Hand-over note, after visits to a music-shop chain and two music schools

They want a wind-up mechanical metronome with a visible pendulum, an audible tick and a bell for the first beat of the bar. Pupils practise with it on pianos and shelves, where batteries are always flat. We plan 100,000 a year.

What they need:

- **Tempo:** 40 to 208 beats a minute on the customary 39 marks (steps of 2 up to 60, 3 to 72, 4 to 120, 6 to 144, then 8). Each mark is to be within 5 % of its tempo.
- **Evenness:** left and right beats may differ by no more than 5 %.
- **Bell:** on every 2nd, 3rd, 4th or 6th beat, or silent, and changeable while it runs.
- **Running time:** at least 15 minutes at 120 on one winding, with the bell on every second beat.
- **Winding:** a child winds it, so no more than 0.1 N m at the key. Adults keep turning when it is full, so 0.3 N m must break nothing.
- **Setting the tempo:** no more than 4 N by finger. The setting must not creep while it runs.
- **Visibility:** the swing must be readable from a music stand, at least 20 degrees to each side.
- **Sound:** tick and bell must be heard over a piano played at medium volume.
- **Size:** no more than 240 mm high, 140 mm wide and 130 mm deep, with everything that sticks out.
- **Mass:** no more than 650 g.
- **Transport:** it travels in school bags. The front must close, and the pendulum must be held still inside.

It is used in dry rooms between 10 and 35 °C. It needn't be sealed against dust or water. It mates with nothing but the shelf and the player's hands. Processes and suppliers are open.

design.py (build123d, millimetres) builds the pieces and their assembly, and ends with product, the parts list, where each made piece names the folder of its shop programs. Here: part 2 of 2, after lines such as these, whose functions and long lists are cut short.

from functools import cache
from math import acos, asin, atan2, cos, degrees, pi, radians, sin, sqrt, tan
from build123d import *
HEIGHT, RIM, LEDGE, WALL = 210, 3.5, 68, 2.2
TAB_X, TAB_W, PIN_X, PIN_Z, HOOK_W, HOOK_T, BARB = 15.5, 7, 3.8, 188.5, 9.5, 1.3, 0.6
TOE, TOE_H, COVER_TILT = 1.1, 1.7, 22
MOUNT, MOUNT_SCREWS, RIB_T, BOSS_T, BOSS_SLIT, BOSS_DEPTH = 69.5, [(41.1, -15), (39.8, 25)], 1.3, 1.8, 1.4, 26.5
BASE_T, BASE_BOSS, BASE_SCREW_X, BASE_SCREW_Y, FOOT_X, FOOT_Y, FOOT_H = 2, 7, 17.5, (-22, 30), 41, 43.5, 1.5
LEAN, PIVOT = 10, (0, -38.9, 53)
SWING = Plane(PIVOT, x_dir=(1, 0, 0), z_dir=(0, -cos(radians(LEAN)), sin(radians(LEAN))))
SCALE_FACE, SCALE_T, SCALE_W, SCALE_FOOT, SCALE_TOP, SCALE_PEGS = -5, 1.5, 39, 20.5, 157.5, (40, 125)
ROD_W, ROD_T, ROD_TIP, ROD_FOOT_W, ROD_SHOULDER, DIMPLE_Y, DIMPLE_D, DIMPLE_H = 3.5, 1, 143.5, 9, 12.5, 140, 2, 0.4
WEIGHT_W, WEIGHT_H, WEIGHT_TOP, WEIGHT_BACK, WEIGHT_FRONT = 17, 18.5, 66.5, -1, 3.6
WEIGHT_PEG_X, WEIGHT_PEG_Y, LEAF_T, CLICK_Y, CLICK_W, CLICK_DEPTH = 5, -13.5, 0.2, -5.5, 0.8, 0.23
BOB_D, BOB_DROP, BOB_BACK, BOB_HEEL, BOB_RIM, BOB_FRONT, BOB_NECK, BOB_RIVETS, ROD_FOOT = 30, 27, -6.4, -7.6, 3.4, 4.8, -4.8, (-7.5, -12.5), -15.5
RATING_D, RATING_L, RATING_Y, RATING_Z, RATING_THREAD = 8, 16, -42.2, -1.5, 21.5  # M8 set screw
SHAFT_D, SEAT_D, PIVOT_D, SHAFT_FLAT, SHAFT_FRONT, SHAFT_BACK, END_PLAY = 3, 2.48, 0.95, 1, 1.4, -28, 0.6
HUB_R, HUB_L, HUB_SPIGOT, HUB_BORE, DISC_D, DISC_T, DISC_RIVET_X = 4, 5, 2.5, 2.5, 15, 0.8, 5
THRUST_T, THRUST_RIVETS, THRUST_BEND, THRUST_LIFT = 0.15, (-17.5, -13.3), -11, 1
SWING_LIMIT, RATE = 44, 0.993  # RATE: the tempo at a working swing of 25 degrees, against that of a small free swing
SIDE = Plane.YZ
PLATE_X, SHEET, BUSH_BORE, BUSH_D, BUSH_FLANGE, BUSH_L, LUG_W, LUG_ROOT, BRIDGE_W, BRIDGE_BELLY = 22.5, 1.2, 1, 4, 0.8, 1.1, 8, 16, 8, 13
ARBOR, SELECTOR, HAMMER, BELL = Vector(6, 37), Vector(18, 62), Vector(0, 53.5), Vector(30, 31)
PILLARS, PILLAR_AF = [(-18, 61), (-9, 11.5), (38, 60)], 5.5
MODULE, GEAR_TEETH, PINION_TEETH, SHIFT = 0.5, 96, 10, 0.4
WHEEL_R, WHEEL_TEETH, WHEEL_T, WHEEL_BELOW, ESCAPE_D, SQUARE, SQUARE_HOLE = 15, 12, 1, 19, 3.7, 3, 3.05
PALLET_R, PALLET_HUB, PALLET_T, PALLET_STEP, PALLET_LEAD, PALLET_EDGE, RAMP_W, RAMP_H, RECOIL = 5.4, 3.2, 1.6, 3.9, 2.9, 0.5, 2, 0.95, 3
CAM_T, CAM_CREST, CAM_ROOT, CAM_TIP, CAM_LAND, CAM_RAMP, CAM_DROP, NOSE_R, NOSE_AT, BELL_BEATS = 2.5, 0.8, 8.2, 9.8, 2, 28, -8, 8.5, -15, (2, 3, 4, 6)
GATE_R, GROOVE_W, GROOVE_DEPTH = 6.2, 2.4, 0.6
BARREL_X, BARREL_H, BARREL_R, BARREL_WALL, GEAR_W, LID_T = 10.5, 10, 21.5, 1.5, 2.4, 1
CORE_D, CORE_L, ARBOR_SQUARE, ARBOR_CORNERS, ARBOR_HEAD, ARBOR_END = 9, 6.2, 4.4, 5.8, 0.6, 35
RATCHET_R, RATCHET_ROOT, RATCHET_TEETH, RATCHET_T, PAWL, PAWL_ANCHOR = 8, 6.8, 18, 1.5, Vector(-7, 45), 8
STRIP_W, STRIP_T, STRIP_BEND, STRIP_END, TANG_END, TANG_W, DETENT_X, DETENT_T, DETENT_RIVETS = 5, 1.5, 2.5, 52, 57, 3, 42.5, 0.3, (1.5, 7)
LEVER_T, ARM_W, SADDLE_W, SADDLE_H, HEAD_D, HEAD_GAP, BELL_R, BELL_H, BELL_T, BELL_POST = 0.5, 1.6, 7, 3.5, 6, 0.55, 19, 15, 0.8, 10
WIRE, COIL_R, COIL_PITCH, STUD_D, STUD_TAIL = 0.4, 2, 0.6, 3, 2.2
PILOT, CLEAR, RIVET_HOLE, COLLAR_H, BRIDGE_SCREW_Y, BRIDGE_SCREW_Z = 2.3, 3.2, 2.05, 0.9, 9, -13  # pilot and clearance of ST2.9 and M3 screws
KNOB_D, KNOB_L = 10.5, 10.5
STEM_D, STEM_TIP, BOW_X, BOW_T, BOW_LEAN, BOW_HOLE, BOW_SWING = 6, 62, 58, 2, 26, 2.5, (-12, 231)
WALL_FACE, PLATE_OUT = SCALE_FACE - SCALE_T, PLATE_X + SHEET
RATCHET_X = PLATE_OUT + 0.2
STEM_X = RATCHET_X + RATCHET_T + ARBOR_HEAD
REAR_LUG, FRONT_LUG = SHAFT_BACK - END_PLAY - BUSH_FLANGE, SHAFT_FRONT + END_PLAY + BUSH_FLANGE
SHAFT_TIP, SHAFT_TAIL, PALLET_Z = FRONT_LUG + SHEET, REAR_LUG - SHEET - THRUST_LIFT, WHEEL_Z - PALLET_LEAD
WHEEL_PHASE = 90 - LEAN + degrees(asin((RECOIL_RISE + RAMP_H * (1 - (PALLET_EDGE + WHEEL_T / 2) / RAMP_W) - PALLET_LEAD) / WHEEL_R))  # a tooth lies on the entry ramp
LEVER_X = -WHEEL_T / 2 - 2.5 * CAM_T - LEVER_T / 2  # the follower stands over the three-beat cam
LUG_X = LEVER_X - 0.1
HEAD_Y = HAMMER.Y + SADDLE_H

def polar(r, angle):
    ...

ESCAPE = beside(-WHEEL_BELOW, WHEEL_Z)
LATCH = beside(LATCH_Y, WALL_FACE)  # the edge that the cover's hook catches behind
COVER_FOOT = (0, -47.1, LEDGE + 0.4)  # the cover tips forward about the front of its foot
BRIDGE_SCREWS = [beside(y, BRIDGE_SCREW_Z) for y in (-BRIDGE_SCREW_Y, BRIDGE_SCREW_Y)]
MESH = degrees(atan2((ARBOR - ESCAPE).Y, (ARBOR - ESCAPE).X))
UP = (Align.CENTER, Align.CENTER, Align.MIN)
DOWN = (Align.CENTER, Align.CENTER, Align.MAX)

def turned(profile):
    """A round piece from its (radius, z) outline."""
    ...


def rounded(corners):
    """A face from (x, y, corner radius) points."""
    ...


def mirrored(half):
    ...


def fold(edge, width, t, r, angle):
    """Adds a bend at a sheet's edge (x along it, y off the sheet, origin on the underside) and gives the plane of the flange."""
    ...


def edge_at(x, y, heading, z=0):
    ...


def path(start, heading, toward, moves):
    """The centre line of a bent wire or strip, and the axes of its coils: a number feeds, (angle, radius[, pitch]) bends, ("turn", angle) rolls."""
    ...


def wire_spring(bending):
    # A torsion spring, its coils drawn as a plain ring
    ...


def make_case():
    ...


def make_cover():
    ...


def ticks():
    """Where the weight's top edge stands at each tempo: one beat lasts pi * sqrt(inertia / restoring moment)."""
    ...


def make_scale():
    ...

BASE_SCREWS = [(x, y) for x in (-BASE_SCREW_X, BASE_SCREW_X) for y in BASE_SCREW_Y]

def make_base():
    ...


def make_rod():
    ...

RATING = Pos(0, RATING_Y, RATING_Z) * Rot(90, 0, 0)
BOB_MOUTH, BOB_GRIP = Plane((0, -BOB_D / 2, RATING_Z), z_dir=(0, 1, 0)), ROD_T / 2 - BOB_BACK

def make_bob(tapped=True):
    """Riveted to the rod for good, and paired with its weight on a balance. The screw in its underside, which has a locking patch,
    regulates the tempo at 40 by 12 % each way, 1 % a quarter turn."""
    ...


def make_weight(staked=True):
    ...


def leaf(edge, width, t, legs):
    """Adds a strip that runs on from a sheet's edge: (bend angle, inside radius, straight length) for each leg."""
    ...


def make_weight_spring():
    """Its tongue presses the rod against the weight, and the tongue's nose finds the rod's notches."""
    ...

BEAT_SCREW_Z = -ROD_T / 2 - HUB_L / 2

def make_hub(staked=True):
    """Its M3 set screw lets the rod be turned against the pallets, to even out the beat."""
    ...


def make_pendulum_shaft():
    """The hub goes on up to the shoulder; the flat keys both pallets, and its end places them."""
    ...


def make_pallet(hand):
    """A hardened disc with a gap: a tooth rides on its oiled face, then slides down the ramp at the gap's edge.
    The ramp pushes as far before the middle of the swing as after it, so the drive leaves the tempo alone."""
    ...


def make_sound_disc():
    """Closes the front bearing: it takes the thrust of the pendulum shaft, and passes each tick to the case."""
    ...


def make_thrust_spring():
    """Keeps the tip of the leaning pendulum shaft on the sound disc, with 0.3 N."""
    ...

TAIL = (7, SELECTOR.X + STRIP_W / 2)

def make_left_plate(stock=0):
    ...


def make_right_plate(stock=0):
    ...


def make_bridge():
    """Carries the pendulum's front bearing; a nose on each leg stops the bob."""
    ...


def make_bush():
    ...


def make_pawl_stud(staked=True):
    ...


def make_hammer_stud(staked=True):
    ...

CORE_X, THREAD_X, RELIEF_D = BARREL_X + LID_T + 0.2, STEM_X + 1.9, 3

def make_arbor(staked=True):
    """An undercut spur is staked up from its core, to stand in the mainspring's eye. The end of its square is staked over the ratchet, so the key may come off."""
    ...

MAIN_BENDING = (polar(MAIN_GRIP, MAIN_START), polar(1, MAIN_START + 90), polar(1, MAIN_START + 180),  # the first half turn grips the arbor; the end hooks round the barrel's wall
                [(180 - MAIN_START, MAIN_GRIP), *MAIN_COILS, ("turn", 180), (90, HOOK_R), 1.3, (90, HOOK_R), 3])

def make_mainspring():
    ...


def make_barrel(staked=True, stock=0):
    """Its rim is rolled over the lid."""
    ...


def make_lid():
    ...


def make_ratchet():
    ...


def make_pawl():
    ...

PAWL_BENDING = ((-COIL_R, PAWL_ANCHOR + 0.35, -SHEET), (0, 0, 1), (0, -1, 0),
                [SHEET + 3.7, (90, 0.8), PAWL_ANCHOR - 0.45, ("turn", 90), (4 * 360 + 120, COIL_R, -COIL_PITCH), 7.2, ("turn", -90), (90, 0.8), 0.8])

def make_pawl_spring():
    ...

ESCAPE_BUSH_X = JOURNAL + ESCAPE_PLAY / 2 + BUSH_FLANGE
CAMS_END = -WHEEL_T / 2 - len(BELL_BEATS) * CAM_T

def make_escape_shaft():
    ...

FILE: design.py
def make_escape_wheel():
    with BuildPart() as p:
        with BuildSketch():
            tooth = [(WHEEL_R - 2.6, -12.5), (WHEEL_R - 1.8, -8.2), (WHEEL_R - 0.2, -2.7), (WHEEL_R, 0), (WHEEL_R - 2.6, -5)]  # undercut, so that only the tip meets a pallet
            Polygon(*[polar(r, WHEEL_PHASE + 360 * k / WHEEL_TEETH + a) for k in range(WHEEL_TEETH) for r, a in tooth], align=None)
            Circle(WHEEL_R - 2.5)
            Rectangle(SQUARE_HOLE, SQUARE_HOLE, rotation=MESH, mode=Mode.SUBTRACT)
        extrude(amount=WHEEL_T)
    return p.part


def make_cam(beats):
    """Lifts the hammer once in so many beats. The teeth's sides slope, so the follower rides up them when the selector is moved."""
    teeth = 2 * WHEEL_TEETH // beats
    with BuildPart() as p:
        with BuildSketch():
            with BuildLine():
                for k in range(teeth):
                    a = CAM_DROP - MESH + 360 * k / teeth
                    Polyline(polar(CAM_ROOT, a), polar(CAM_TIP, a), polar(CAM_TIP, a + CAM_LAND))
                    ThreePointArc(polar(CAM_TIP, a + CAM_LAND), polar((CAM_TIP + CAM_ROOT) / 2, a + (CAM_LAND + CAM_RAMP) / 2), polar(CAM_ROOT, a + CAM_RAMP))
                    RadiusArc(polar(CAM_ROOT, a + CAM_RAMP), polar(CAM_ROOT, a + 360 / teeth), -CAM_ROOT)
            make_face()
            Rectangle(SQUARE_HOLE, SQUARE_HOLE, mode=Mode.SUBTRACT)
        extrude(amount=CAM_T)
        flank = (CAM_T - CAM_CREST) / 2
        add(turned([(0, 0), (CAM_ROOT + 0.1, 0), (CAM_TIP + 0.1, flank), (CAM_TIP + 0.1, CAM_T - flank), (CAM_ROOT + 0.1, CAM_T), (0, CAM_T)]), mode=Mode.INTERSECT)
        with BuildSketch(Plane.XZ) as groove:  # a ring groove takes the gate's vestige of the next cam, so that they stack flat
            with Locations((GATE_R, CAM_T)):
                Trapezoid(GROOVE_W, GROOVE_DEPTH, 70, rotation=180, align=(Align.CENTER, Align.MIN))
            fillet(groove.vertices().group_by(Axis.Y)[0], 0.5)
        revolve(mode=Mode.SUBTRACT)
    return p.part


DETENT_R, DETENT_SLOPE, NOTCH, TANG_NECK = 1.2, 40, 0.6, (2.3, 1)
NOSE_Y = SELECTOR.X - STRIP_W / 2 + NOTCH - DETENT_R - DETENT_T
STOP_Y = -10
TANG = Plane((STRIP_END, SELECTOR.X, STRIP_T / 2), z_dir=(1, 0, 0))


def make_selector(threaded=True):
    """A strip with five V notches; its lug carries the hammer, and the edges of its tang are threaded M3 for the knob.
    Drawn as it lies in the product, underside at z = 0."""
    front, back, root = SELECTOR.X - STRIP_W / 2, SELECTOR.X + STRIP_W / 2, LUG_X + STRIP_BEND
    tail, shoulder, tang = -PLATE_OUT - 2 * CAM_T - 1.5, PLATE_X - 2 * CAM_T - 0.3, TANG_W / 2 + 0.1
    nose = DETENT_R + DETENT_T
    mouth = nose * (1 / cos(radians(DETENT_SLOPE)) - 1) + NOTCH + 0.2
    with BuildPart() as p:
        with BuildSketch():
            add(rounded([(tail, TAIL[0], 1), (root + 1.5, TAIL[0], 1.2), (root + 1.5, 4, 1.2), (root, 4, 0), (root, STOP_Y - 2.5, 1), (2, STOP_Y - 2.5, 1), (2, 4, 4), (10, front, 3), (STRIP_END, front, 0.5),
                         (STRIP_END, SELECTOR.X - tang, 0), (TANG_END, SELECTOR.X - tang, 0), (TANG_END, SELECTOR.X + tang, 0), (STRIP_END, SELECTOR.X + tang, 0), (STRIP_END, back, 0.5),
                         (shoulder, back, 0), (shoulder, back + 2.5, 0.7), (shoulder - 5, back + 2.5, 1), (shoulder - 7, back, 0), (tail, back, 1)]))
            with Locations((DETENT_X, front - 0.2)):
                with GridLocations(CAM_T, 0, len(BELL_BEATS) + 1, 1):
                    add(rounded(mirrored([(mouth / tan(radians(DETENT_SLOPE)), 0, 0), (0, mouth, nose)])), mode=Mode.SUBTRACT)
        extrude(amount=STRIP_T)
        if threaded:
            neck, length = TANG_NECK[0] / 2, TANG_END - STRIP_END
            add(TANG * turned([(neck, 0), (2, 0), (2, length), (neck, length), (TANG_W / 2, length - 0.35), (TANG_W / 2, TANG_NECK[1]), (neck, TANG_NECK[1])]), mode=Mode.SUBTRACT)
        with BuildSketch(fold(edge_at(root, HAMMER.X, 180), 8, STRIP_T, STRIP_BEND, -90)):
            drop = SELECTOR.Y - HAMMER.Y - STRIP_T / 2 - STRIP_BEND
            add(rounded([(-4, 0, 0), (4, 0, 0), (4, drop + 3.6, 3), (-4, drop + 3.6, 3)]))
            with Locations((0, drop)):
                Circle(STUD_TAIL / 2, mode=Mode.SUBTRACT)
        extrude(amount=STRIP_T)
    return p.part


def make_detent():
    """A leaf whose round nose clicks into the selector's notches; its foot lies on the right plate."""
    t, r, a = DETENT_T, DETENT_R, radians(DETENT_SLOPE)
    foot = NOSE_Y + r * cos(a) - 1.5 * sin(a) - (r + t) * (1 - cos(a)) + r + t
    arm = DETENT_X - PLATE_OUT - (r + t) - (2 * r + t) * sin(a) - 1.5 * cos(a)
    with BuildPart() as p:
        with BuildSketch():
            add(rounded([(DETENT_RIVETS[0] - 3, -3, 1), (foot - 2 * r - t, -3, 0), (foot - 2 * r - t, 3, 0), (DETENT_RIVETS[0] - 3, 3, 1)]))
            with Locations(*[(y, 0) for y in DETENT_RIVETS]):
                Circle(1.02, mode=Mode.SUBTRACT)
        extrude(amount=t)
        leaf(edge_at(foot - 2 * r - t, 0, 0), 6, t, [(90, r, arm), (-DETENT_SLOPE, r, 1.5), (2 * DETENT_SLOPE, r, 1)])
    return p.part


def make_lever():
    """A saddle on the hammer stud: one cheek is the cam follower, the springy arm carries the head, the tab is the rest stop; tab and arm are bent to set them.
    Drawn flat side up: x across, y to the back, from the stud."""
    t, half, reach, h = LEVER_T, SADDLE_W / 2 - 2 * LEVER_T, BELL.X - HAMMER.X, SADDLE_H
    nose = ESCAPE + polar(NOSE_R, NOSE_AT) - HAMMER
    cheek = lambda points, way: [(way * (-3 - y), h - t - z, r) for y, z, r in points]
    with BuildPart() as p:
        with BuildSketch():
            add(rounded(mirrored([(1.5, STOP_Y, 0), (1.5, -6, 0), (half, -6, 0), (half, 0, 0), (ARM_W / 2, 1, 0), (ARM_W / 2, reach - 5, 2), (3, reach - 3, 2), (3, reach + 3, 2)])))
            with Locations((0, reach)):
                Circle(1.25, mode=Mode.SUBTRACT)
        extrude(amount=t)
        with BuildSketch(fold(edge_at(0, STOP_Y, -90), 3, t, t, 90)):
            Rectangle(3, SELECTOR.Y - STRIP_T / 2 - HEAD_Y - 2 * t, align=(Align.CENTER, Align.MIN))
        extrude(amount=t)
        top = [(-6, h - t, 0), (0, h - t, 0), (0, h - t - 0.4, 0), (3.2, h - t - 0.4, 2)]
        finger = [(3.2, -4, 4), (0.8, -10, 8), (-0.8, nose.Y - 4.6, 2), (nose.X + 3.5, nose.Y - 3.6, 1), (nose.X, nose.Y - 0.4, 0), (nose.X, nose.Y, 0), (nose.X + 6.5, nose.Y - 1.7, 1), (-3.2, -3, 2)]
        for way, outline in ((1, top + [(3.2, -3.2, 3), (-3.2, -3.2, 2)]), (-1, top + finger)):
            with BuildSketch(fold(edge_at(way * half, -3, 90 - 90 * way), 6, t, t, -90)):
                add(rounded(cheek(outline, way)))
                with Locations((-3 * way, h - t)):
                    Circle(STUD_D / 2 + 0.05, mode=Mode.SUBTRACT)
            extrude(amount=t)
    return p.part


HEAD_L = HEAD_Y - BELL.Y - BELL_R - HEAD_GAP


def head_outline(staked):
    tail = [(1.25, LEVER_T), (1.8, LEVER_T), (1.8, LEVER_T + 0.5), (0, LEVER_T + 0.5)] if staked else [(1.25, LEVER_T + 1), (0, LEVER_T + 1)]
    return [(0, -HEAD_L), (HEAD_D / 2 - 0.4, -HEAD_L), (HEAD_D / 2, 0.4 - HEAD_L), (HEAD_D / 2, 0), (1.25, 0), *tail]


def make_hammer_head(staked=True):
    # Under its spring the play of stud and selector leaves it 0.2 clear of the bell; the arm's overswing of 0.8, which makes it strike, is left out of the joints
    return turned(head_outline(staked))


HAMMER_LEG, HAMMER_TAIL = 12.1, 5.4
HAMMER_START = polar(COIL_R, 119) + polar(HAMMER_LEG, 29)
HAMMER_BENDING = ((HAMMER_START.X, HAMMER_START.Y, -2.1), polar(1, 209), polar(1, 299), [HAMMER_LEG, (7 * 360 - 44, COIL_R, 0.61), HAMMER_TAIL])


def make_hammer_spring():
    return wire_spring(HAMMER_BENDING)


def bell_form(inset, height=BELL_H):
    with BuildPart() as p:
        with Locations((0, 0, inset)):
            Cylinder(BELL_R - inset, height - inset, align=UP)
        fillet(p.edges().sort_by(Axis.Z)[0], 11 - inset)
    return p.part


def make_bell():
    with BuildPart() as p:
        add(bell_form(0))
        add(bell_form(BELL_T), mode=Mode.SUBTRACT)
        Hole(CLEAR / 2)
    return p.part


# ---------------------------------------------------------------- key and knob
STEM_L, DOME_H, KNOB_DOME, KNOB_EDGE, KNOB_DEPTH, THREAD_DEPTH = STEM_TIP - STEM_X, 2, 3, 2.4, 6, 11


def domed(d, length, dome, edge):
    with BuildPart() as p:
        with BuildSketch(Plane.XZ):
            with BuildLine():
                Polyline((0, length), (0, 0), (d / 2 - edge, 0), (d / 2, edge), (d / 2, length - dome))
                RadiusArc((d / 2, length - dome), (0, length), -(d * d / 4 + dome**2) / (2 * dome))
            make_face()
        revolve()
    return p.part


def drilled(d, depth):
    return turned([(0, 0), (d / 2, 0), (d / 2, depth), (0, depth + 0.3 * d)])


def make_key_stem():
    with BuildPart() as p:
        add(domed(STEM_D, STEM_L, DOME_H, 0.3))
        add([drilled(3.3, THREAD_DEPTH + 2.5), Solid.make_cylinder(2, THREAD_DEPTH)], mode=Mode.SUBTRACT)  # M4
        with Locations((0, 0, BOW_X - STEM_X)):
            Cylinder(BOW_HOLE / 2, STEM_D, rotation=(0, 90, 0), mode=Mode.SUBTRACT)
    return p.part


def make_key_bow(spread=0):
    """Its two ends are closed into the stem's cross hole, where their corners are tight and turn stiffly."""
    with BuildPart() as p:
        with BuildSketch():
            cheek, pin = STEM_D / 2 + 0.1, 0.82
            half = [(6.3, 11, 2), (10.4, 2.4, 5), (9.6, -1.8, 2), (cheek, -1.8, 0.6), (cheek, -pin, 0), (cheek - 1.6, -pin, 0), (cheek - 1.6, pin, 0), (5.6, pin, 1), (3.6, 6, 1.5)]
            add(rounded(mirrored([(x + spread * max(0, 1 - y / 6), y, r) for x, y, r in half])))
        extrude(amount=BOW_T / 2, both=True)
    return p.part


def make_knob():
    with BuildPart() as p:
        add(domed(KNOB_D, KNOB_L, KNOB_DOME, KNOB_EDGE))
        add([drilled(2.5, KNOB_DEPTH + 1.5), Solid.make_cylinder(TANG_W / 2, KNOB_DEPTH)], mode=Mode.SUBTRACT)  # M3
    return p.part


# ---------------------------------------------------------------- bought parts
def make_screw(d, length, point):
    with BuildPart() as p:
        add(turned([(0, -length), (d / 2 - point / 2, -length), (d / 2, point - length), (d / 2, 0), (2.8, 0), (2.8, 1.1), (1.6, 2.4), (0, 2.4)]))
        with Locations((0, 0, 2.4)):
            Box(3, 0.7, 1.3, align=DOWN, mode=Mode.SUBTRACT)
            Box(0.7, 3, 1.3, align=DOWN, mode=Mode.SUBTRACT)
    return p.part


def make_set_screw(d, length):
    point = 0.12 * d if d < 4 else 0.075 * d
    with BuildPart() as p:
        add(turned([(0, -length), (d / 2 - point, -length), (d / 2, point - length), (d / 2, 0), (0, 0)]))
        with BuildSketch():
            RegularPolygon(d / 4, 6, major_radius=False)
        extrude(amount=-0.39 * length, mode=Mode.SUBTRACT)
    return p.part


def make_rivet(d, grip):
    head = [(d / 2, 0), (0.87 * d, 0), (0.6 * d, 0.42 * d), (0, 0.6 * d)]
    return turned([(r, -grip - z) for r, z in head[::-1]] + head)


def make_push_on():
    # Its six teeth bite into the shaft, and are drawn flat
    with BuildPart() as p:
        Cylinder(4.85, 0.25, align=DOWN)
        Hole(SQUARE / 2 - 0.1)
        with PolarLocations(SQUARE / 2, 6):
            Box(3, 0.4, 1, mode=Mode.SUBTRACT)
    return p.part


def make_pillar():
    with BuildPart() as p:
        with BuildSketch():
            RegularPolygon(PILLAR_AF / 2, 6, major_radius=False)
        extrude(amount=PLATE_X, both=True)
        with Locations((0, 0, PLATE_X - 4), (0, 0, 4 - PLATE_X)):
            Cylinder(1.5, 8, mode=Mode.SUBTRACT)
    return p.part


def across(at, x, turn=0, flip=False):
    """The place of a piece whose axis runs across the movement."""
    return SIDE.location * Pos(at[0] if isinstance(at, tuple) else at.X, at[1] if isinstance(at, tuple) else at.Y, x) * Rot(180 * flip, 0, turn)


def swung(y, z, flip=False):
    """The place of a piece on the rod's centre line."""
    return SWING.location * Pos(0, y, z) * Rot(180 * flip, 0, 0)


if __name__ == "__main__":
    machine_screw, long_screw, short_screw = make_screw(3, 6, 0.36), make_screw(2.9, 9.5, 2.3), make_screw(2.9, 6.5, 2.3)

    bush, pillar, small_rivet = make_bush(), make_pillar(), make_rivet(2, SHEET + DETENT_T)
    foot = turned([(0, -FOOT_H), (4.2, -FOOT_H), (5, 0), (0, 0)])

    assembly = Compound(children=[
        Location() * make_case(),  # Case-1
        Location() * make_cover(),  # Cover-1
        swung(0, SCALE_FACE) * make_scale(),  # Scale plate-1
        Location() * make_base(),  # Base-1
        *[Pos(x, y, FOOT_H) * foot for x in (-FOOT_X, FOOT_X) for y in (-FOOT_Y, FOOT_Y)],  # Foot
        swung(0, SHAFT_TIP) * make_sound_disc(),  # Sound disc-1
        *[swung(0, SHAFT_TIP + DISC_T) * Pos(x, 0) * make_rivet(2, SHEET + DISC_T) for x in (-DISC_RIVET_X, DISC_RIVET_X)],  # Disc rivet
        swung(0, REAR_LUG - SHEET, flip=True) * make_thrust_spring(),  # Thrust spring-1
        *[swung(0, REAR_LUG) * Pos(x, 0) * make_rivet(2, SHEET + THRUST_T) for x in THRUST_RIVETS],  # Spring rivet
        swung(0, -ROD_T / 2) * make_rod(),  # Rod-1
        swung(WEIGHT_TOP, 0) * make_weight(),  # Weight-1
        swung(WEIGHT_TOP + WEIGHT_PEG_Y, WEIGHT_BACK - LEAF_T) * make_weight_spring(),  # Weight spring-1
        swung(-BOB_DROP, 0) * make_bob(),  # Bob-1
        *[swung(y, ROD_T / 2) * make_rivet(2, BOB_GRIP) for y in BOB_RIVETS],  # Bob rivet
        SWING.location * RATING * make_set_screw(RATING_D, RATING_L),  # Bob screw-1
        swung(SEAT_D / 2 + 3, BEAT_SCREW_Z) * Rot(-90, 0, 0) * make_set_screw(3, 3),  # Beat screw-1
        swung(0, -ROD_T / 2) * make_hub(),  # Hub-1
        swung(0, 0) * make_pendulum_shaft(),  # Pendulum shaft-1
        swung(0, PALLET_Z) * make_pallet(1),  # Entry pallet-1
        swung(0, PALLET_Z + PALLET_STEP) * make_pallet(-1),  # Exit pallet-1
        across((0, 0), -PLATE_OUT) * make_left_plate(),  # Left plate-1
        across((0, 0), PLATE_X) * make_right_plate(),  # Right plate-1
        swung(0, FRONT_LUG) * make_bridge(),  # Bridge-1
        across(ESCAPE, -ESCAPE_BUSH_X) * bush,  # Bush-1
        across(ESCAPE, ESCAPE_BUSH_X, flip=True) * bush,  # Bush-2
        swung(0, REAR_LUG) * bush,  # Bush-3
        swung(0, FRONT_LUG, flip=True) * bush,  # Bush-4
        *[across(at, 0) * pillar for at in PILLARS],  # Pillar
        across(ARBOR, 0) * make_arbor(),  # Arbor-1
        across(ARBOR, BARREL_X) * make_barrel(),  # Barrel-1
        across(ARBOR, BARREL_X) * make_lid(),  # Barrel lid-1
        across(ARBOR, CORE_X + CORE_L / 2) * make_mainspring(),  # Mainspring-1
        across(ARBOR, RATCHET_X) * make_ratchet(),  # Ratchet-1
        across(PAWL, PLATE_OUT + 0.1) * make_pawl(),  # Pawl-1
        across(PAWL, PLATE_OUT) * make_pawl_stud(),  # Pawl stud-1
        across(PAWL, PLATE_OUT) * make_pawl_spring(),  # Pawl spring-1
        across(ESCAPE, 0, MESH) * make_escape_shaft(),  # Escape shaft-1
        across(ESCAPE, -WHEEL_T / 2) * make_escape_wheel(),  # Escape wheel-1
        across(ESCAPE, CAMS_END, MESH) * make_cam(2),  # Two-beat cam-1
        across(ESCAPE, CAMS_END + CAM_T, MESH) * make_cam(3),  # Three-beat cam-1
        across(ESCAPE, CAMS_END + 2 * CAM_T, MESH) * make_cam(4),  # Four-beat cam-1
        across(ESCAPE, CAMS_END + 3 * CAM_T, MESH) * make_cam(6),  # Six-beat cam-1
        across(ESCAPE, CAMS_END) * make_push_on(),  # Push-on washer-1
        Pos(0, 0, SELECTOR.Y - STRIP_T / 2) * make_selector(),  # Selector-1
        across((0, SELECTOR.Y), PLATE_OUT) * make_detent(),  # Detent-1
        *[across((y, SELECTOR.Y), PLATE_OUT + DETENT_T) * small_rivet for y in DETENT_RIVETS],  # Detent rivet
        Pos(LEVER_X + SADDLE_W / 2, HAMMER.X, HEAD_Y) * make_lever(),  # Hammer lever-1
        Pos(LEVER_X + SADDLE_W / 2, BELL.X, HEAD_Y) * make_hammer_head(),  # Hammer head-1
        across(HAMMER, LUG_X) * make_hammer_stud(),  # Hammer stud-1
        across(HAMMER, LEVER_X + SADDLE_W / 2) * make_hammer_spring(),  # Hammer spring-1
        across(BELL, -PLATE_OUT) * turned([(1.5, 0), (2.1, 0), (2.1, BELL_POST), (1.5, BELL_POST)]),  # Bell post-1
        across(BELL, BELL_POST - PLATE_OUT) * make_bell(),  # Bell-1
        across(ARBOR, STEM_X) * make_key_stem(),  # Key stem-1
        across(ARBOR, BOW_X) * Rot(-BOW_LEAN, 0, 0) * make_key_bow(),  # Key bow-1
        across(SELECTOR, STRIP_END) * make_knob(),  # Knob-1
        *[across(at, way * PLATE_OUT, flip=way < 0) * machine_screw for way in (-1, 1) for at in PILLARS],  # Screw
        across(BELL, BELL_POST - PLATE_OUT + BELL_T) * turned([(1.6, 0), (3.5, 0), (3.5, 0.5), (1.6, 0.5)]),  # Wave washer-1
        across(BELL, BELL_POST - PLATE_OUT + BELL_T + 0.5) * machine_screw,  # Screw-7
        *[Pos(way * x, y, MOUNT - SHEET) * Rot(180, 0, 0) * long_screw for way in (-1, 1) for x, y in MOUNT_SCREWS],  # Case screw
        *[Pos(x, y, BASE_BOSS - BASE_T) * Rot(180, 0, 0) * short_screw for x, y in BASE_SCREWS],  # Short screw
        *[across(at, way * (PLATE_OUT + SHEET), flip=way < 0) * short_screw for way in (-1, 1) for at in BRIDGE_SCREWS],  # Short screw
    ])

    def made(name, material, finish, **more):
        return {name: {"folder": name.lower().replace(" ", "_").replace("-", "_"), "material": material, "finish": finish, **more}}

    def copies(name, first, last):
        return [f"{name}-{k}" for k in range(first, last + 1)]

    def on_side(at, x):
        return [x, at.X, at.Y]

    def put(names, way, travel, **more):
        return {"put": [names] if isinstance(names, str) else names, "from": way, "travel": travel, **more}

    def tips(bending, place):
        line = path(*bending)[0]
        return [(place * Pos(p)).position for p in (line[0] @ 0, line[-1] @ 1)]

    LEFT, RIGHT, BELOW, FRONT, BACK, UP_ROD = [-1, 0, 0], [1, 0, 0], [0, 0, -1], SWING.z_dir, -SWING.z_dir, SWING.y_dir
    CAMS = ["Two-beat cam-1", "Three-beat cam-1", "Four-beat cam-1", "Six-beat cam-1"]
    SLIDER, HAMMER_PARTS = ["Selector-1", "Hammer stud-1", "Hammer spring-1"], ["Hammer lever-1", "Hammer head-1"]
    main_tips = tips(MAIN_BENDING, across(ARBOR, CORE_X + CORE_L / 2))
    pawl_tips = tips(PAWL_BENDING, across(PAWL, PLATE_OUT))
    hammer_tips = tips(HAMMER_BENDING, across(HAMMER, LEVER_X + SADDLE_W / 2))
    OFF, FREE = {"cover.turn": COVER_TILT, "cover.slide": 140}, [ROD_SHOULDER + WEIGHT_H - WEIGHT_TOP, DIMPLE_Y - DIMPLE_D / 2 - WEIGHT_TOP]
    product = {
        "name": "Mechanical metronome",
        "yearly": 100000,
        "pieces": {
            **made("Case", "ABS", "#96622a plastic"),
            **made("Cover", "PC", "clear"),
            **made("Scale plate", "ABS", "black plastic"),
            **made("Base", "ABS", "black plastic"),
            **made("Sound disc", "stainless spring steel 301", "stainless steel"),
            **made("Thrust spring", "stainless spring steel 301", "stainless steel", flexible=True),
            **made("Rod", "stainless spring steel 301", "stainless steel"),
            **made("Weight", "zinc", "brass", set=True),
            **made("Weight spring", "stainless spring steel 301", "stainless steel", flexible=True),
            **made("Bob", "sintered steel", "blackened steel", threads=[{"male": False, "d": RATING_D, "pitch": 1.25, "from": BOB_MOUTH.origin, "to": BOB_MOUTH.offset(RATING_THREAD).origin}]),
            **made("Hub", "brass C260", "brass", set=True),
            **made("Pendulum shaft", "case-hardening steel 16MnCr5", "steel"),
            **made("Entry pallet", "sintered steel", "steel"),
            **made("Exit pallet", "sintered steel", "steel"),
            **made("Left plate", "steel DC01", "zinc steel"),
            **made("Right plate", "steel DC01", "zinc steel"),
            **made("Bridge", "structural steel S355", "zinc steel"),
            **made("Bush", "brass C360", "brass"),
            **made("Arbor", "cold-heading steel C10C", "steel", set=True, threads=[{"male": True, "d": 4, "pitch": 0.7, "from": [0, 0, ARBOR_END], "to": [0, 0, THREAD_X]}]),
            **made("Barrel", "zinc", "zinc", set=True),
            **made("Barrel lid", "steel DC01", "zinc steel"),
            **made("Mainspring", "spring steel", "steel", flexible=True),
            **made("Ratchet", "steel C45", "steel"),
            **made("Pawl", "steel C45", "steel"),
            **made("Pawl stud", "cold-heading steel C10C", "zinc steel", set=True),
            **made("Pawl spring", "spring steel", "steel", flexible=True),
            **made("Escape shaft", "case-hardening steel 16MnCr5", "steel"),
            **made("Escape wheel", "brass C260", "brass"),
            **made("Two-beat cam", "acetal (POM)", "white plastic"),
            **made("Three-beat cam", "acetal (POM)", "white plastic"),
            **made("Four-beat cam", "acetal (POM)", "white plastic"),
            **made("Six-beat cam", "acetal (POM)", "white plastic"),
            **made("Selector", "steel C45", "nickel", threads=[{"male": True, "d": TANG_W, "pitch": 0.5, "from": TANG.offset(TANG_END - STRIP_END).origin, "to": TANG.offset(TANG_NECK[1]).origin}]),
            **made("Detent", "stainless spring steel 301", "stainless steel", flexible=True),
            **made("Hammer lever", "stainless steel 304", "stainless steel"),
            **made("Hammer head", "brass C260", "brass", set=True),
            **made("Hammer stud", "cold-heading steel C10C", "zinc steel", set=True),
            **made("Hammer spring", "spring steel", "steel", flexible=True),
            **made("Bell", "steel DC01", "nickel"),
            **made("Key stem", "free-cutting steel 11SMnPb30", "nickel", threads=[{"male": False, "d": 4, "pitch": 0.7, "from": [0, 0, 0], "to": [0, 0, THREAD_DEPTH]}]),
            **made("Key bow", "structural steel S355", "nickel", set=True),
            **made("Knob", "brass C360", "chrome", threads=[{"male": False, "d": TANG_W, "pitch": 0.5, "from": [0, 0, 0], "to": [0, 0, KNOB_DEPTH]}]),
            "Foot": {"bought": "FOOT 10x1.5"},
            "Bob screw": {"bought": "ISO4026 M8x16"},
            "Beat screw": {"bought": "ISO4026 M3x3"},
            "Wave washer": {"bought": "DIN137 M3"},
            "Push-on washer": {"bought": "toothed push-on retaining washer for a 3 mm shaft", "material": "spring steel", "finish": "blackened steel", "grams": 0.1, "flexible": True},
            "Detent rivet": {"bought": "RIVET 2x1.5"},
            "Bob rivet": {"bought": "RIVET 2x6.9"},
            "Disc rivet": {"bought": "RIVET 2x2"},
            "Spring rivet": {"bought": "RIVET 2x1.35"},
            "Bell post": {"bought": "STANDOFF M3x10"},
            "Screw": {"bought": "ISO7045 M3x6"},
            "Case screw": {"bought": "TAPPING 2.9x9.5"},
            "Short screw": {"bought": "TAPPING 2.9x6.5"},
            "Pillar": {"bought": "hexagon spacer M3 x 45, tapped both ends", "material": "brass", "finish": "brass", "grams": 9,
                       "threads": [{"male": False, "d": 3, "pitch": 0.5, "from": [0, 0, way * PLATE_X], "to": [0, 0, way * (PLATE_X - 8)]} for way in (-1, 1)]},
        },
        "bodies": {
            "case": ["Case-1"],
            "cover": ["Cover-1"],
            "pendulum": ["Pendulum shaft-1", "Hub-1", "Rod-1", "Bob-1", "Bob rivet-1", "Bob rivet-2", "Bob screw-1", "Beat screw-1", "Entry pallet-1", "Exit pallet-1"],
            "weight": ["Weight-1", "Weight spring-1"],
            "arbor": ["Arbor-1", "Ratchet-1", "Key stem-1"],
            "bow": ["Key bow-1"],
            "pawl": ["Pawl-1"],
            "barrel": ["Barrel-1", "Barrel lid-1", "Mainspring-1"],
            "escape": ["Escape shaft-1", "Escape wheel-1", *CAMS, "Push-on washer-1"],
            "selector": [*SLIDER, "Knob-1"],
            "hammer": HAMMER_PARTS,
        },
        "joins": [
            ["Scale plate-1", "Case-1", "glue"], *[[f, "Base-1", "glue"] for f in copies("Foot", 1, 4)],
            ["Hub-1", "Rod-1", "stake"], ["Arbor-1", "Ratchet-1", "stake"], ["Weight-1", "Weight spring-1", "stake"], ["Hammer head-1", "Hammer lever-1", "stake"],
            ["Barrel-1", "Barrel lid-1", "stake"], ["Pawl stud-1", "Right plate-1", "stake"], ["Hammer stud-1", "Selector-1", "stake"],
            *[[c, "Pendulum shaft-1", "glue"] for c in ("Entry pallet-1", "Exit pallet-1")],  # retaining compound takes up the play on the flat
            ["Bush-1", "Left plate-1", "press"], ["Bush-2", "Right plate-1", "press"], ["Bush-3", "Left plate-1", "press"], ["Bush-4", "Bridge-1", "press"],
            # The bell post is self-clinching, and is drawn without its undercut
            ["Bell post-1", "Left plate-1", "press"], ["Push-on washer-1", "Escape shaft-1", "clamp"],
        ],
        "joints": [
            {"name": "cover", "type": "turn-slide", "on": "case", "moves": "cover", "at": COVER_FOOT, "axis": [0, 0, 1], "about": RIGHT,
             "range": {"turn": [0, COVER_TILT], "slide": [0, OFF["cover.slide"]]}, "after": {"cover.turn": COVER_TILT}, "comes_out": True, "holds_by": "hand"},
            {"name": "swing", "type": "hinge", "on": "case", "moves": "pendulum", "at": PIVOT, "axis": FRONT, "range": [-SWING_LIMIT, SWING_LIMIT], "after": OFF},
            {"name": "tempo", "type": "slide", "on": "pendulum", "moves": "weight", "at": swung(WEIGHT_TOP, 0).position, "axis": UP_ROD, "range": FREE, "after": OFF, "holds_by": ["Weight spring-1", "Rod-1"]},
            # The key turns clockwise only, until the mainspring is wound tight
            {"name": "wind", "type": "hinge", "on": "case", "moves": "arbor", "at": on_side(ARBOR, 0), "axis": LEFT, "after": {"bow": 90 + BOW_LEAN}, "holds_by": ["Pawl-1", "Ratchet-1"]},
            {"name": "bow", "type": "hinge", "on": "arbor", "moves": "bow", "at": on_side(ARBOR, BOW_X), "axis": [0, 1, 0], "range": BOW_SWING, "holds_by": ["Key bow-1", "Key stem-1"]},
            # The pawl and the hammer have no upper stop, and their ranges end a little past their lift
            {"name": "click", "type": "hinge", "on": "case", "moves": "pawl", "at": on_side(PAWL, PLATE_OUT), "axis": RIGHT, "range": [0, 8]},
            {"name": "barrel", "type": "hinge", "on": "case", "moves": "barrel", "at": on_side(ARBOR, BARREL_X), "axis": LEFT},
            {"name": "escape", "type": "hinge", "on": "case", "moves": "escape", "at": on_side(ESCAPE, 0), "axis": RIGHT},
            {"name": "beat", "type": "slide", "on": "case", "moves": "selector", "at": on_side(SELECTOR, 0), "axis": RIGHT, "range": [-2 * CAM_T, 2 * CAM_T], "holds_by": ["Detent-1", "Selector-1"]},
            {"name": "hammer", "type": "hinge", "on": "selector", "moves": "hammer", "at": on_side(HAMMER, LEVER_X), "axis": RIGHT, "range": [0, 6]},
        ],
        "limbs": [{"name": "hook", "of": "Cover-1", "box": [[-HOOK_W / 2 - 0.5, LATCH.X - 12.5, LATCH.Y - 2], [HOOK_W / 2 + 0.5, LATCH.X + 2, LATCH.Y + 1]], "at": [0, LATCH.X - 12.5, LATCH.Y - HOOK_T / 2], "axis": LEFT, "range": [0, 5]}],
        "stops": [{"joint": "swing", "at": way * SWING_LIMIT, "between": ["Bob-1", "Bridge-1"]} for way in (-1, 1)],
        "couples": [{"follows": "barrel", "drive": "escape", "ratio": PINION_TEETH / GEAR_TEETH, "between": ["Barrel-1", "Escape shaft-1"]}],
        "followers": [
            {"joint": "escape", "between": ["Escape wheel-1", "Entry pallet-1", "Exit pallet-1"], "toward": 1, "runs_on": 360 / WHEEL_TEETH},
            {"joint": "click", "between": ["Pawl-1", "Ratchet-1"], "toward": -1},
            {"joint": "hammer", "between": ["Hammer lever-1", *CAMS], "toward": -1},
            {"joint": "hook", "between": ["hook", "Scale plate-1"], "toward": -1},
        ],
        "bends": [["Detent-1", "Selector-1"]],

        "springs": [
            {"copy": "Mainspring-1", "from": ["arbor", main_tips[0]], "to": ["barrel", main_tips[1]]},
            {"copy": "Pawl spring-1", "from": ["case", pawl_tips[0]], "to": ["pawl", pawl_tips[1]]},
            {"copy": "Hammer spring-1", "from": ["selector", hammer_tips[0]], "to": ["hammer", hammer_tips[1]]},
        ],

        "order": [
            # The pallets are filled with oil on their shaft, away from the sintered bob
            {"group": "pallets", "steps": [{"put": ["Pendulum shaft-1"]}, put("Exit pallet-1", BACK, 20), put("Entry pallet-1", BACK, 20)]},
            {"group": "pendulum", "steps": [
                {"put": ["Hub-1"]}, put("Rod-1", FRONT, 10), put("Bob-1", BACK, 15), put(copies("Bob rivet", 1, 2), FRONT, 12), put("Bob screw-1", -UP_ROD, 20), put("Weight-1", FRONT, 10), put("Weight spring-1", BACK, 10),
                put("@pallets", BACK, 15), put("Beat screw-1", UP_ROD, 4)]},
            {"group": "motor", "steps": [{"put": ["Barrel-1"]}, put("Arbor-1", LEFT, 40), {"put": ["Mainspring-1"], "in_place": "wound"}, put("Barrel lid-1", LEFT, 40)]},
            {"group": "wheel", "steps": [{"put": ["Escape shaft-1"]}, put("Escape wheel-1", LEFT, 30), *[put(c, LEFT, 30) for c in CAMS[::-1]], put("Push-on washer-1", LEFT, 20)]},
            {"group": "hammer", "steps": [{"put": ["Hammer lever-1"]}, put("Hammer head-1", BELOW, 10), put("Hammer spring-1", [0, 1, -0.3], 20)]},
            {"group": "selector", "steps": [{"put": ["Selector-1"]}, put("@hammer", BELOW, 15), put("Hammer stud-1", RIGHT, 15)]},
            {"group": "right plate", "steps": [{"put": ["Right plate-1"]}, put("Bush-2", LEFT, 10), put("Pawl-1", RIGHT, 10), put("Pawl spring-1", RIGHT, 10), put("Pawl stud-1", RIGHT, 10),
                                               put("Detent-1", RIGHT, 10), put(copies("Detent rivet", 1, 2), RIGHT, 10)]},
            {"group": "bridge", "steps": [{"put": ["Bridge-1"]}, put("Bush-4", BACK, 6), put("Sound disc-1", FRONT, 6), put(copies("Disc rivet", 1, 2), FRONT, 6)]},
            {"group": "case", "steps": [{"put": ["Case-1"]}, put("Scale plate-1", FRONT, 20)]},
            {"group": "key", "steps": [{"put": ["Key stem-1"]}, put("Key bow-1", [0.9, 0, 0.44], 20)]},
            {"put": ["Left plate-1"]}, put("Bush-1", RIGHT, 10), put("Bush-3", FRONT, 10), put("Thrust spring-1", BACK, 6), put(copies("Spring rivet", 1, 2), FRONT, 6),
            put("Bell post-1", LEFT, 15), put("Bell-1", RIGHT, 20), put("Wave washer-1", RIGHT, 25), put("Screw-7", RIGHT, 25),
            put(copies("Pillar", 1, 3), RIGHT, 20), put(copies("Screw", 1, 3), LEFT, 10),
            put("@selector", RIGHT, 60), put("@pendulum", FRONT, 40), put("@wheel", RIGHT, 50), put("@motor", RIGHT, 60), put("@right plate", RIGHT, 45), put(copies("Screw", 4, 6), RIGHT, 10), put("Ratchet-1", RIGHT, 20),
            put("@bridge", FRONT, 25), put(copies("Short screw", 5, 6), LEFT, 10), put(copies("Short screw", 7, 8), RIGHT, 10),
            put("@case", [0, 0.15, 0.99], 210, aside={c: [-12.5, 0, 0] for c in SLIDER + HAMMER_PARTS}), put(copies("Case screw", 1, 4), BELOW, 80),
            put("Knob-1", RIGHT, 15), put("@key", RIGHT, 40), put("Base-1", BELOW, 15), put(copies("Short screw", 1, 4), BELOW, 15), put(copies("Foot", 1, 4), BELOW, 5),
            put("Cover-1", [0, 0, 1], 40, turn={"at": COVER_FOOT, "axis": RIGHT, "angle": COVER_TILT}),
        ],
        "show": [
            {"move": {"cover.turn": COVER_TILT}, "seconds": 0.3}, {"move": {"cover.slide": OFF["cover.slide"]}, "seconds": 0.4},
            {"move": {"bow": 90 + BOW_LEAN}, "seconds": 0.3}, {"move": {"wind": 360}, "seconds": 1},
            {"move": {"tempo": ticks()[120] - WEIGHT_TOP, "beat": CAM_T}, "seconds": 0.5},
            *[{"move": {"swing": 26 * (-1) ** k}, "seconds": 0.5} for k in range(7)], {"move": {"swing": 0}, "seconds": 0.25},
        ],
        "spec": {"size": [None, 112, HEIGHT], "grams": 560, "loads": [{"joint": "wind", "newton_metres": 0.3}]},
    }
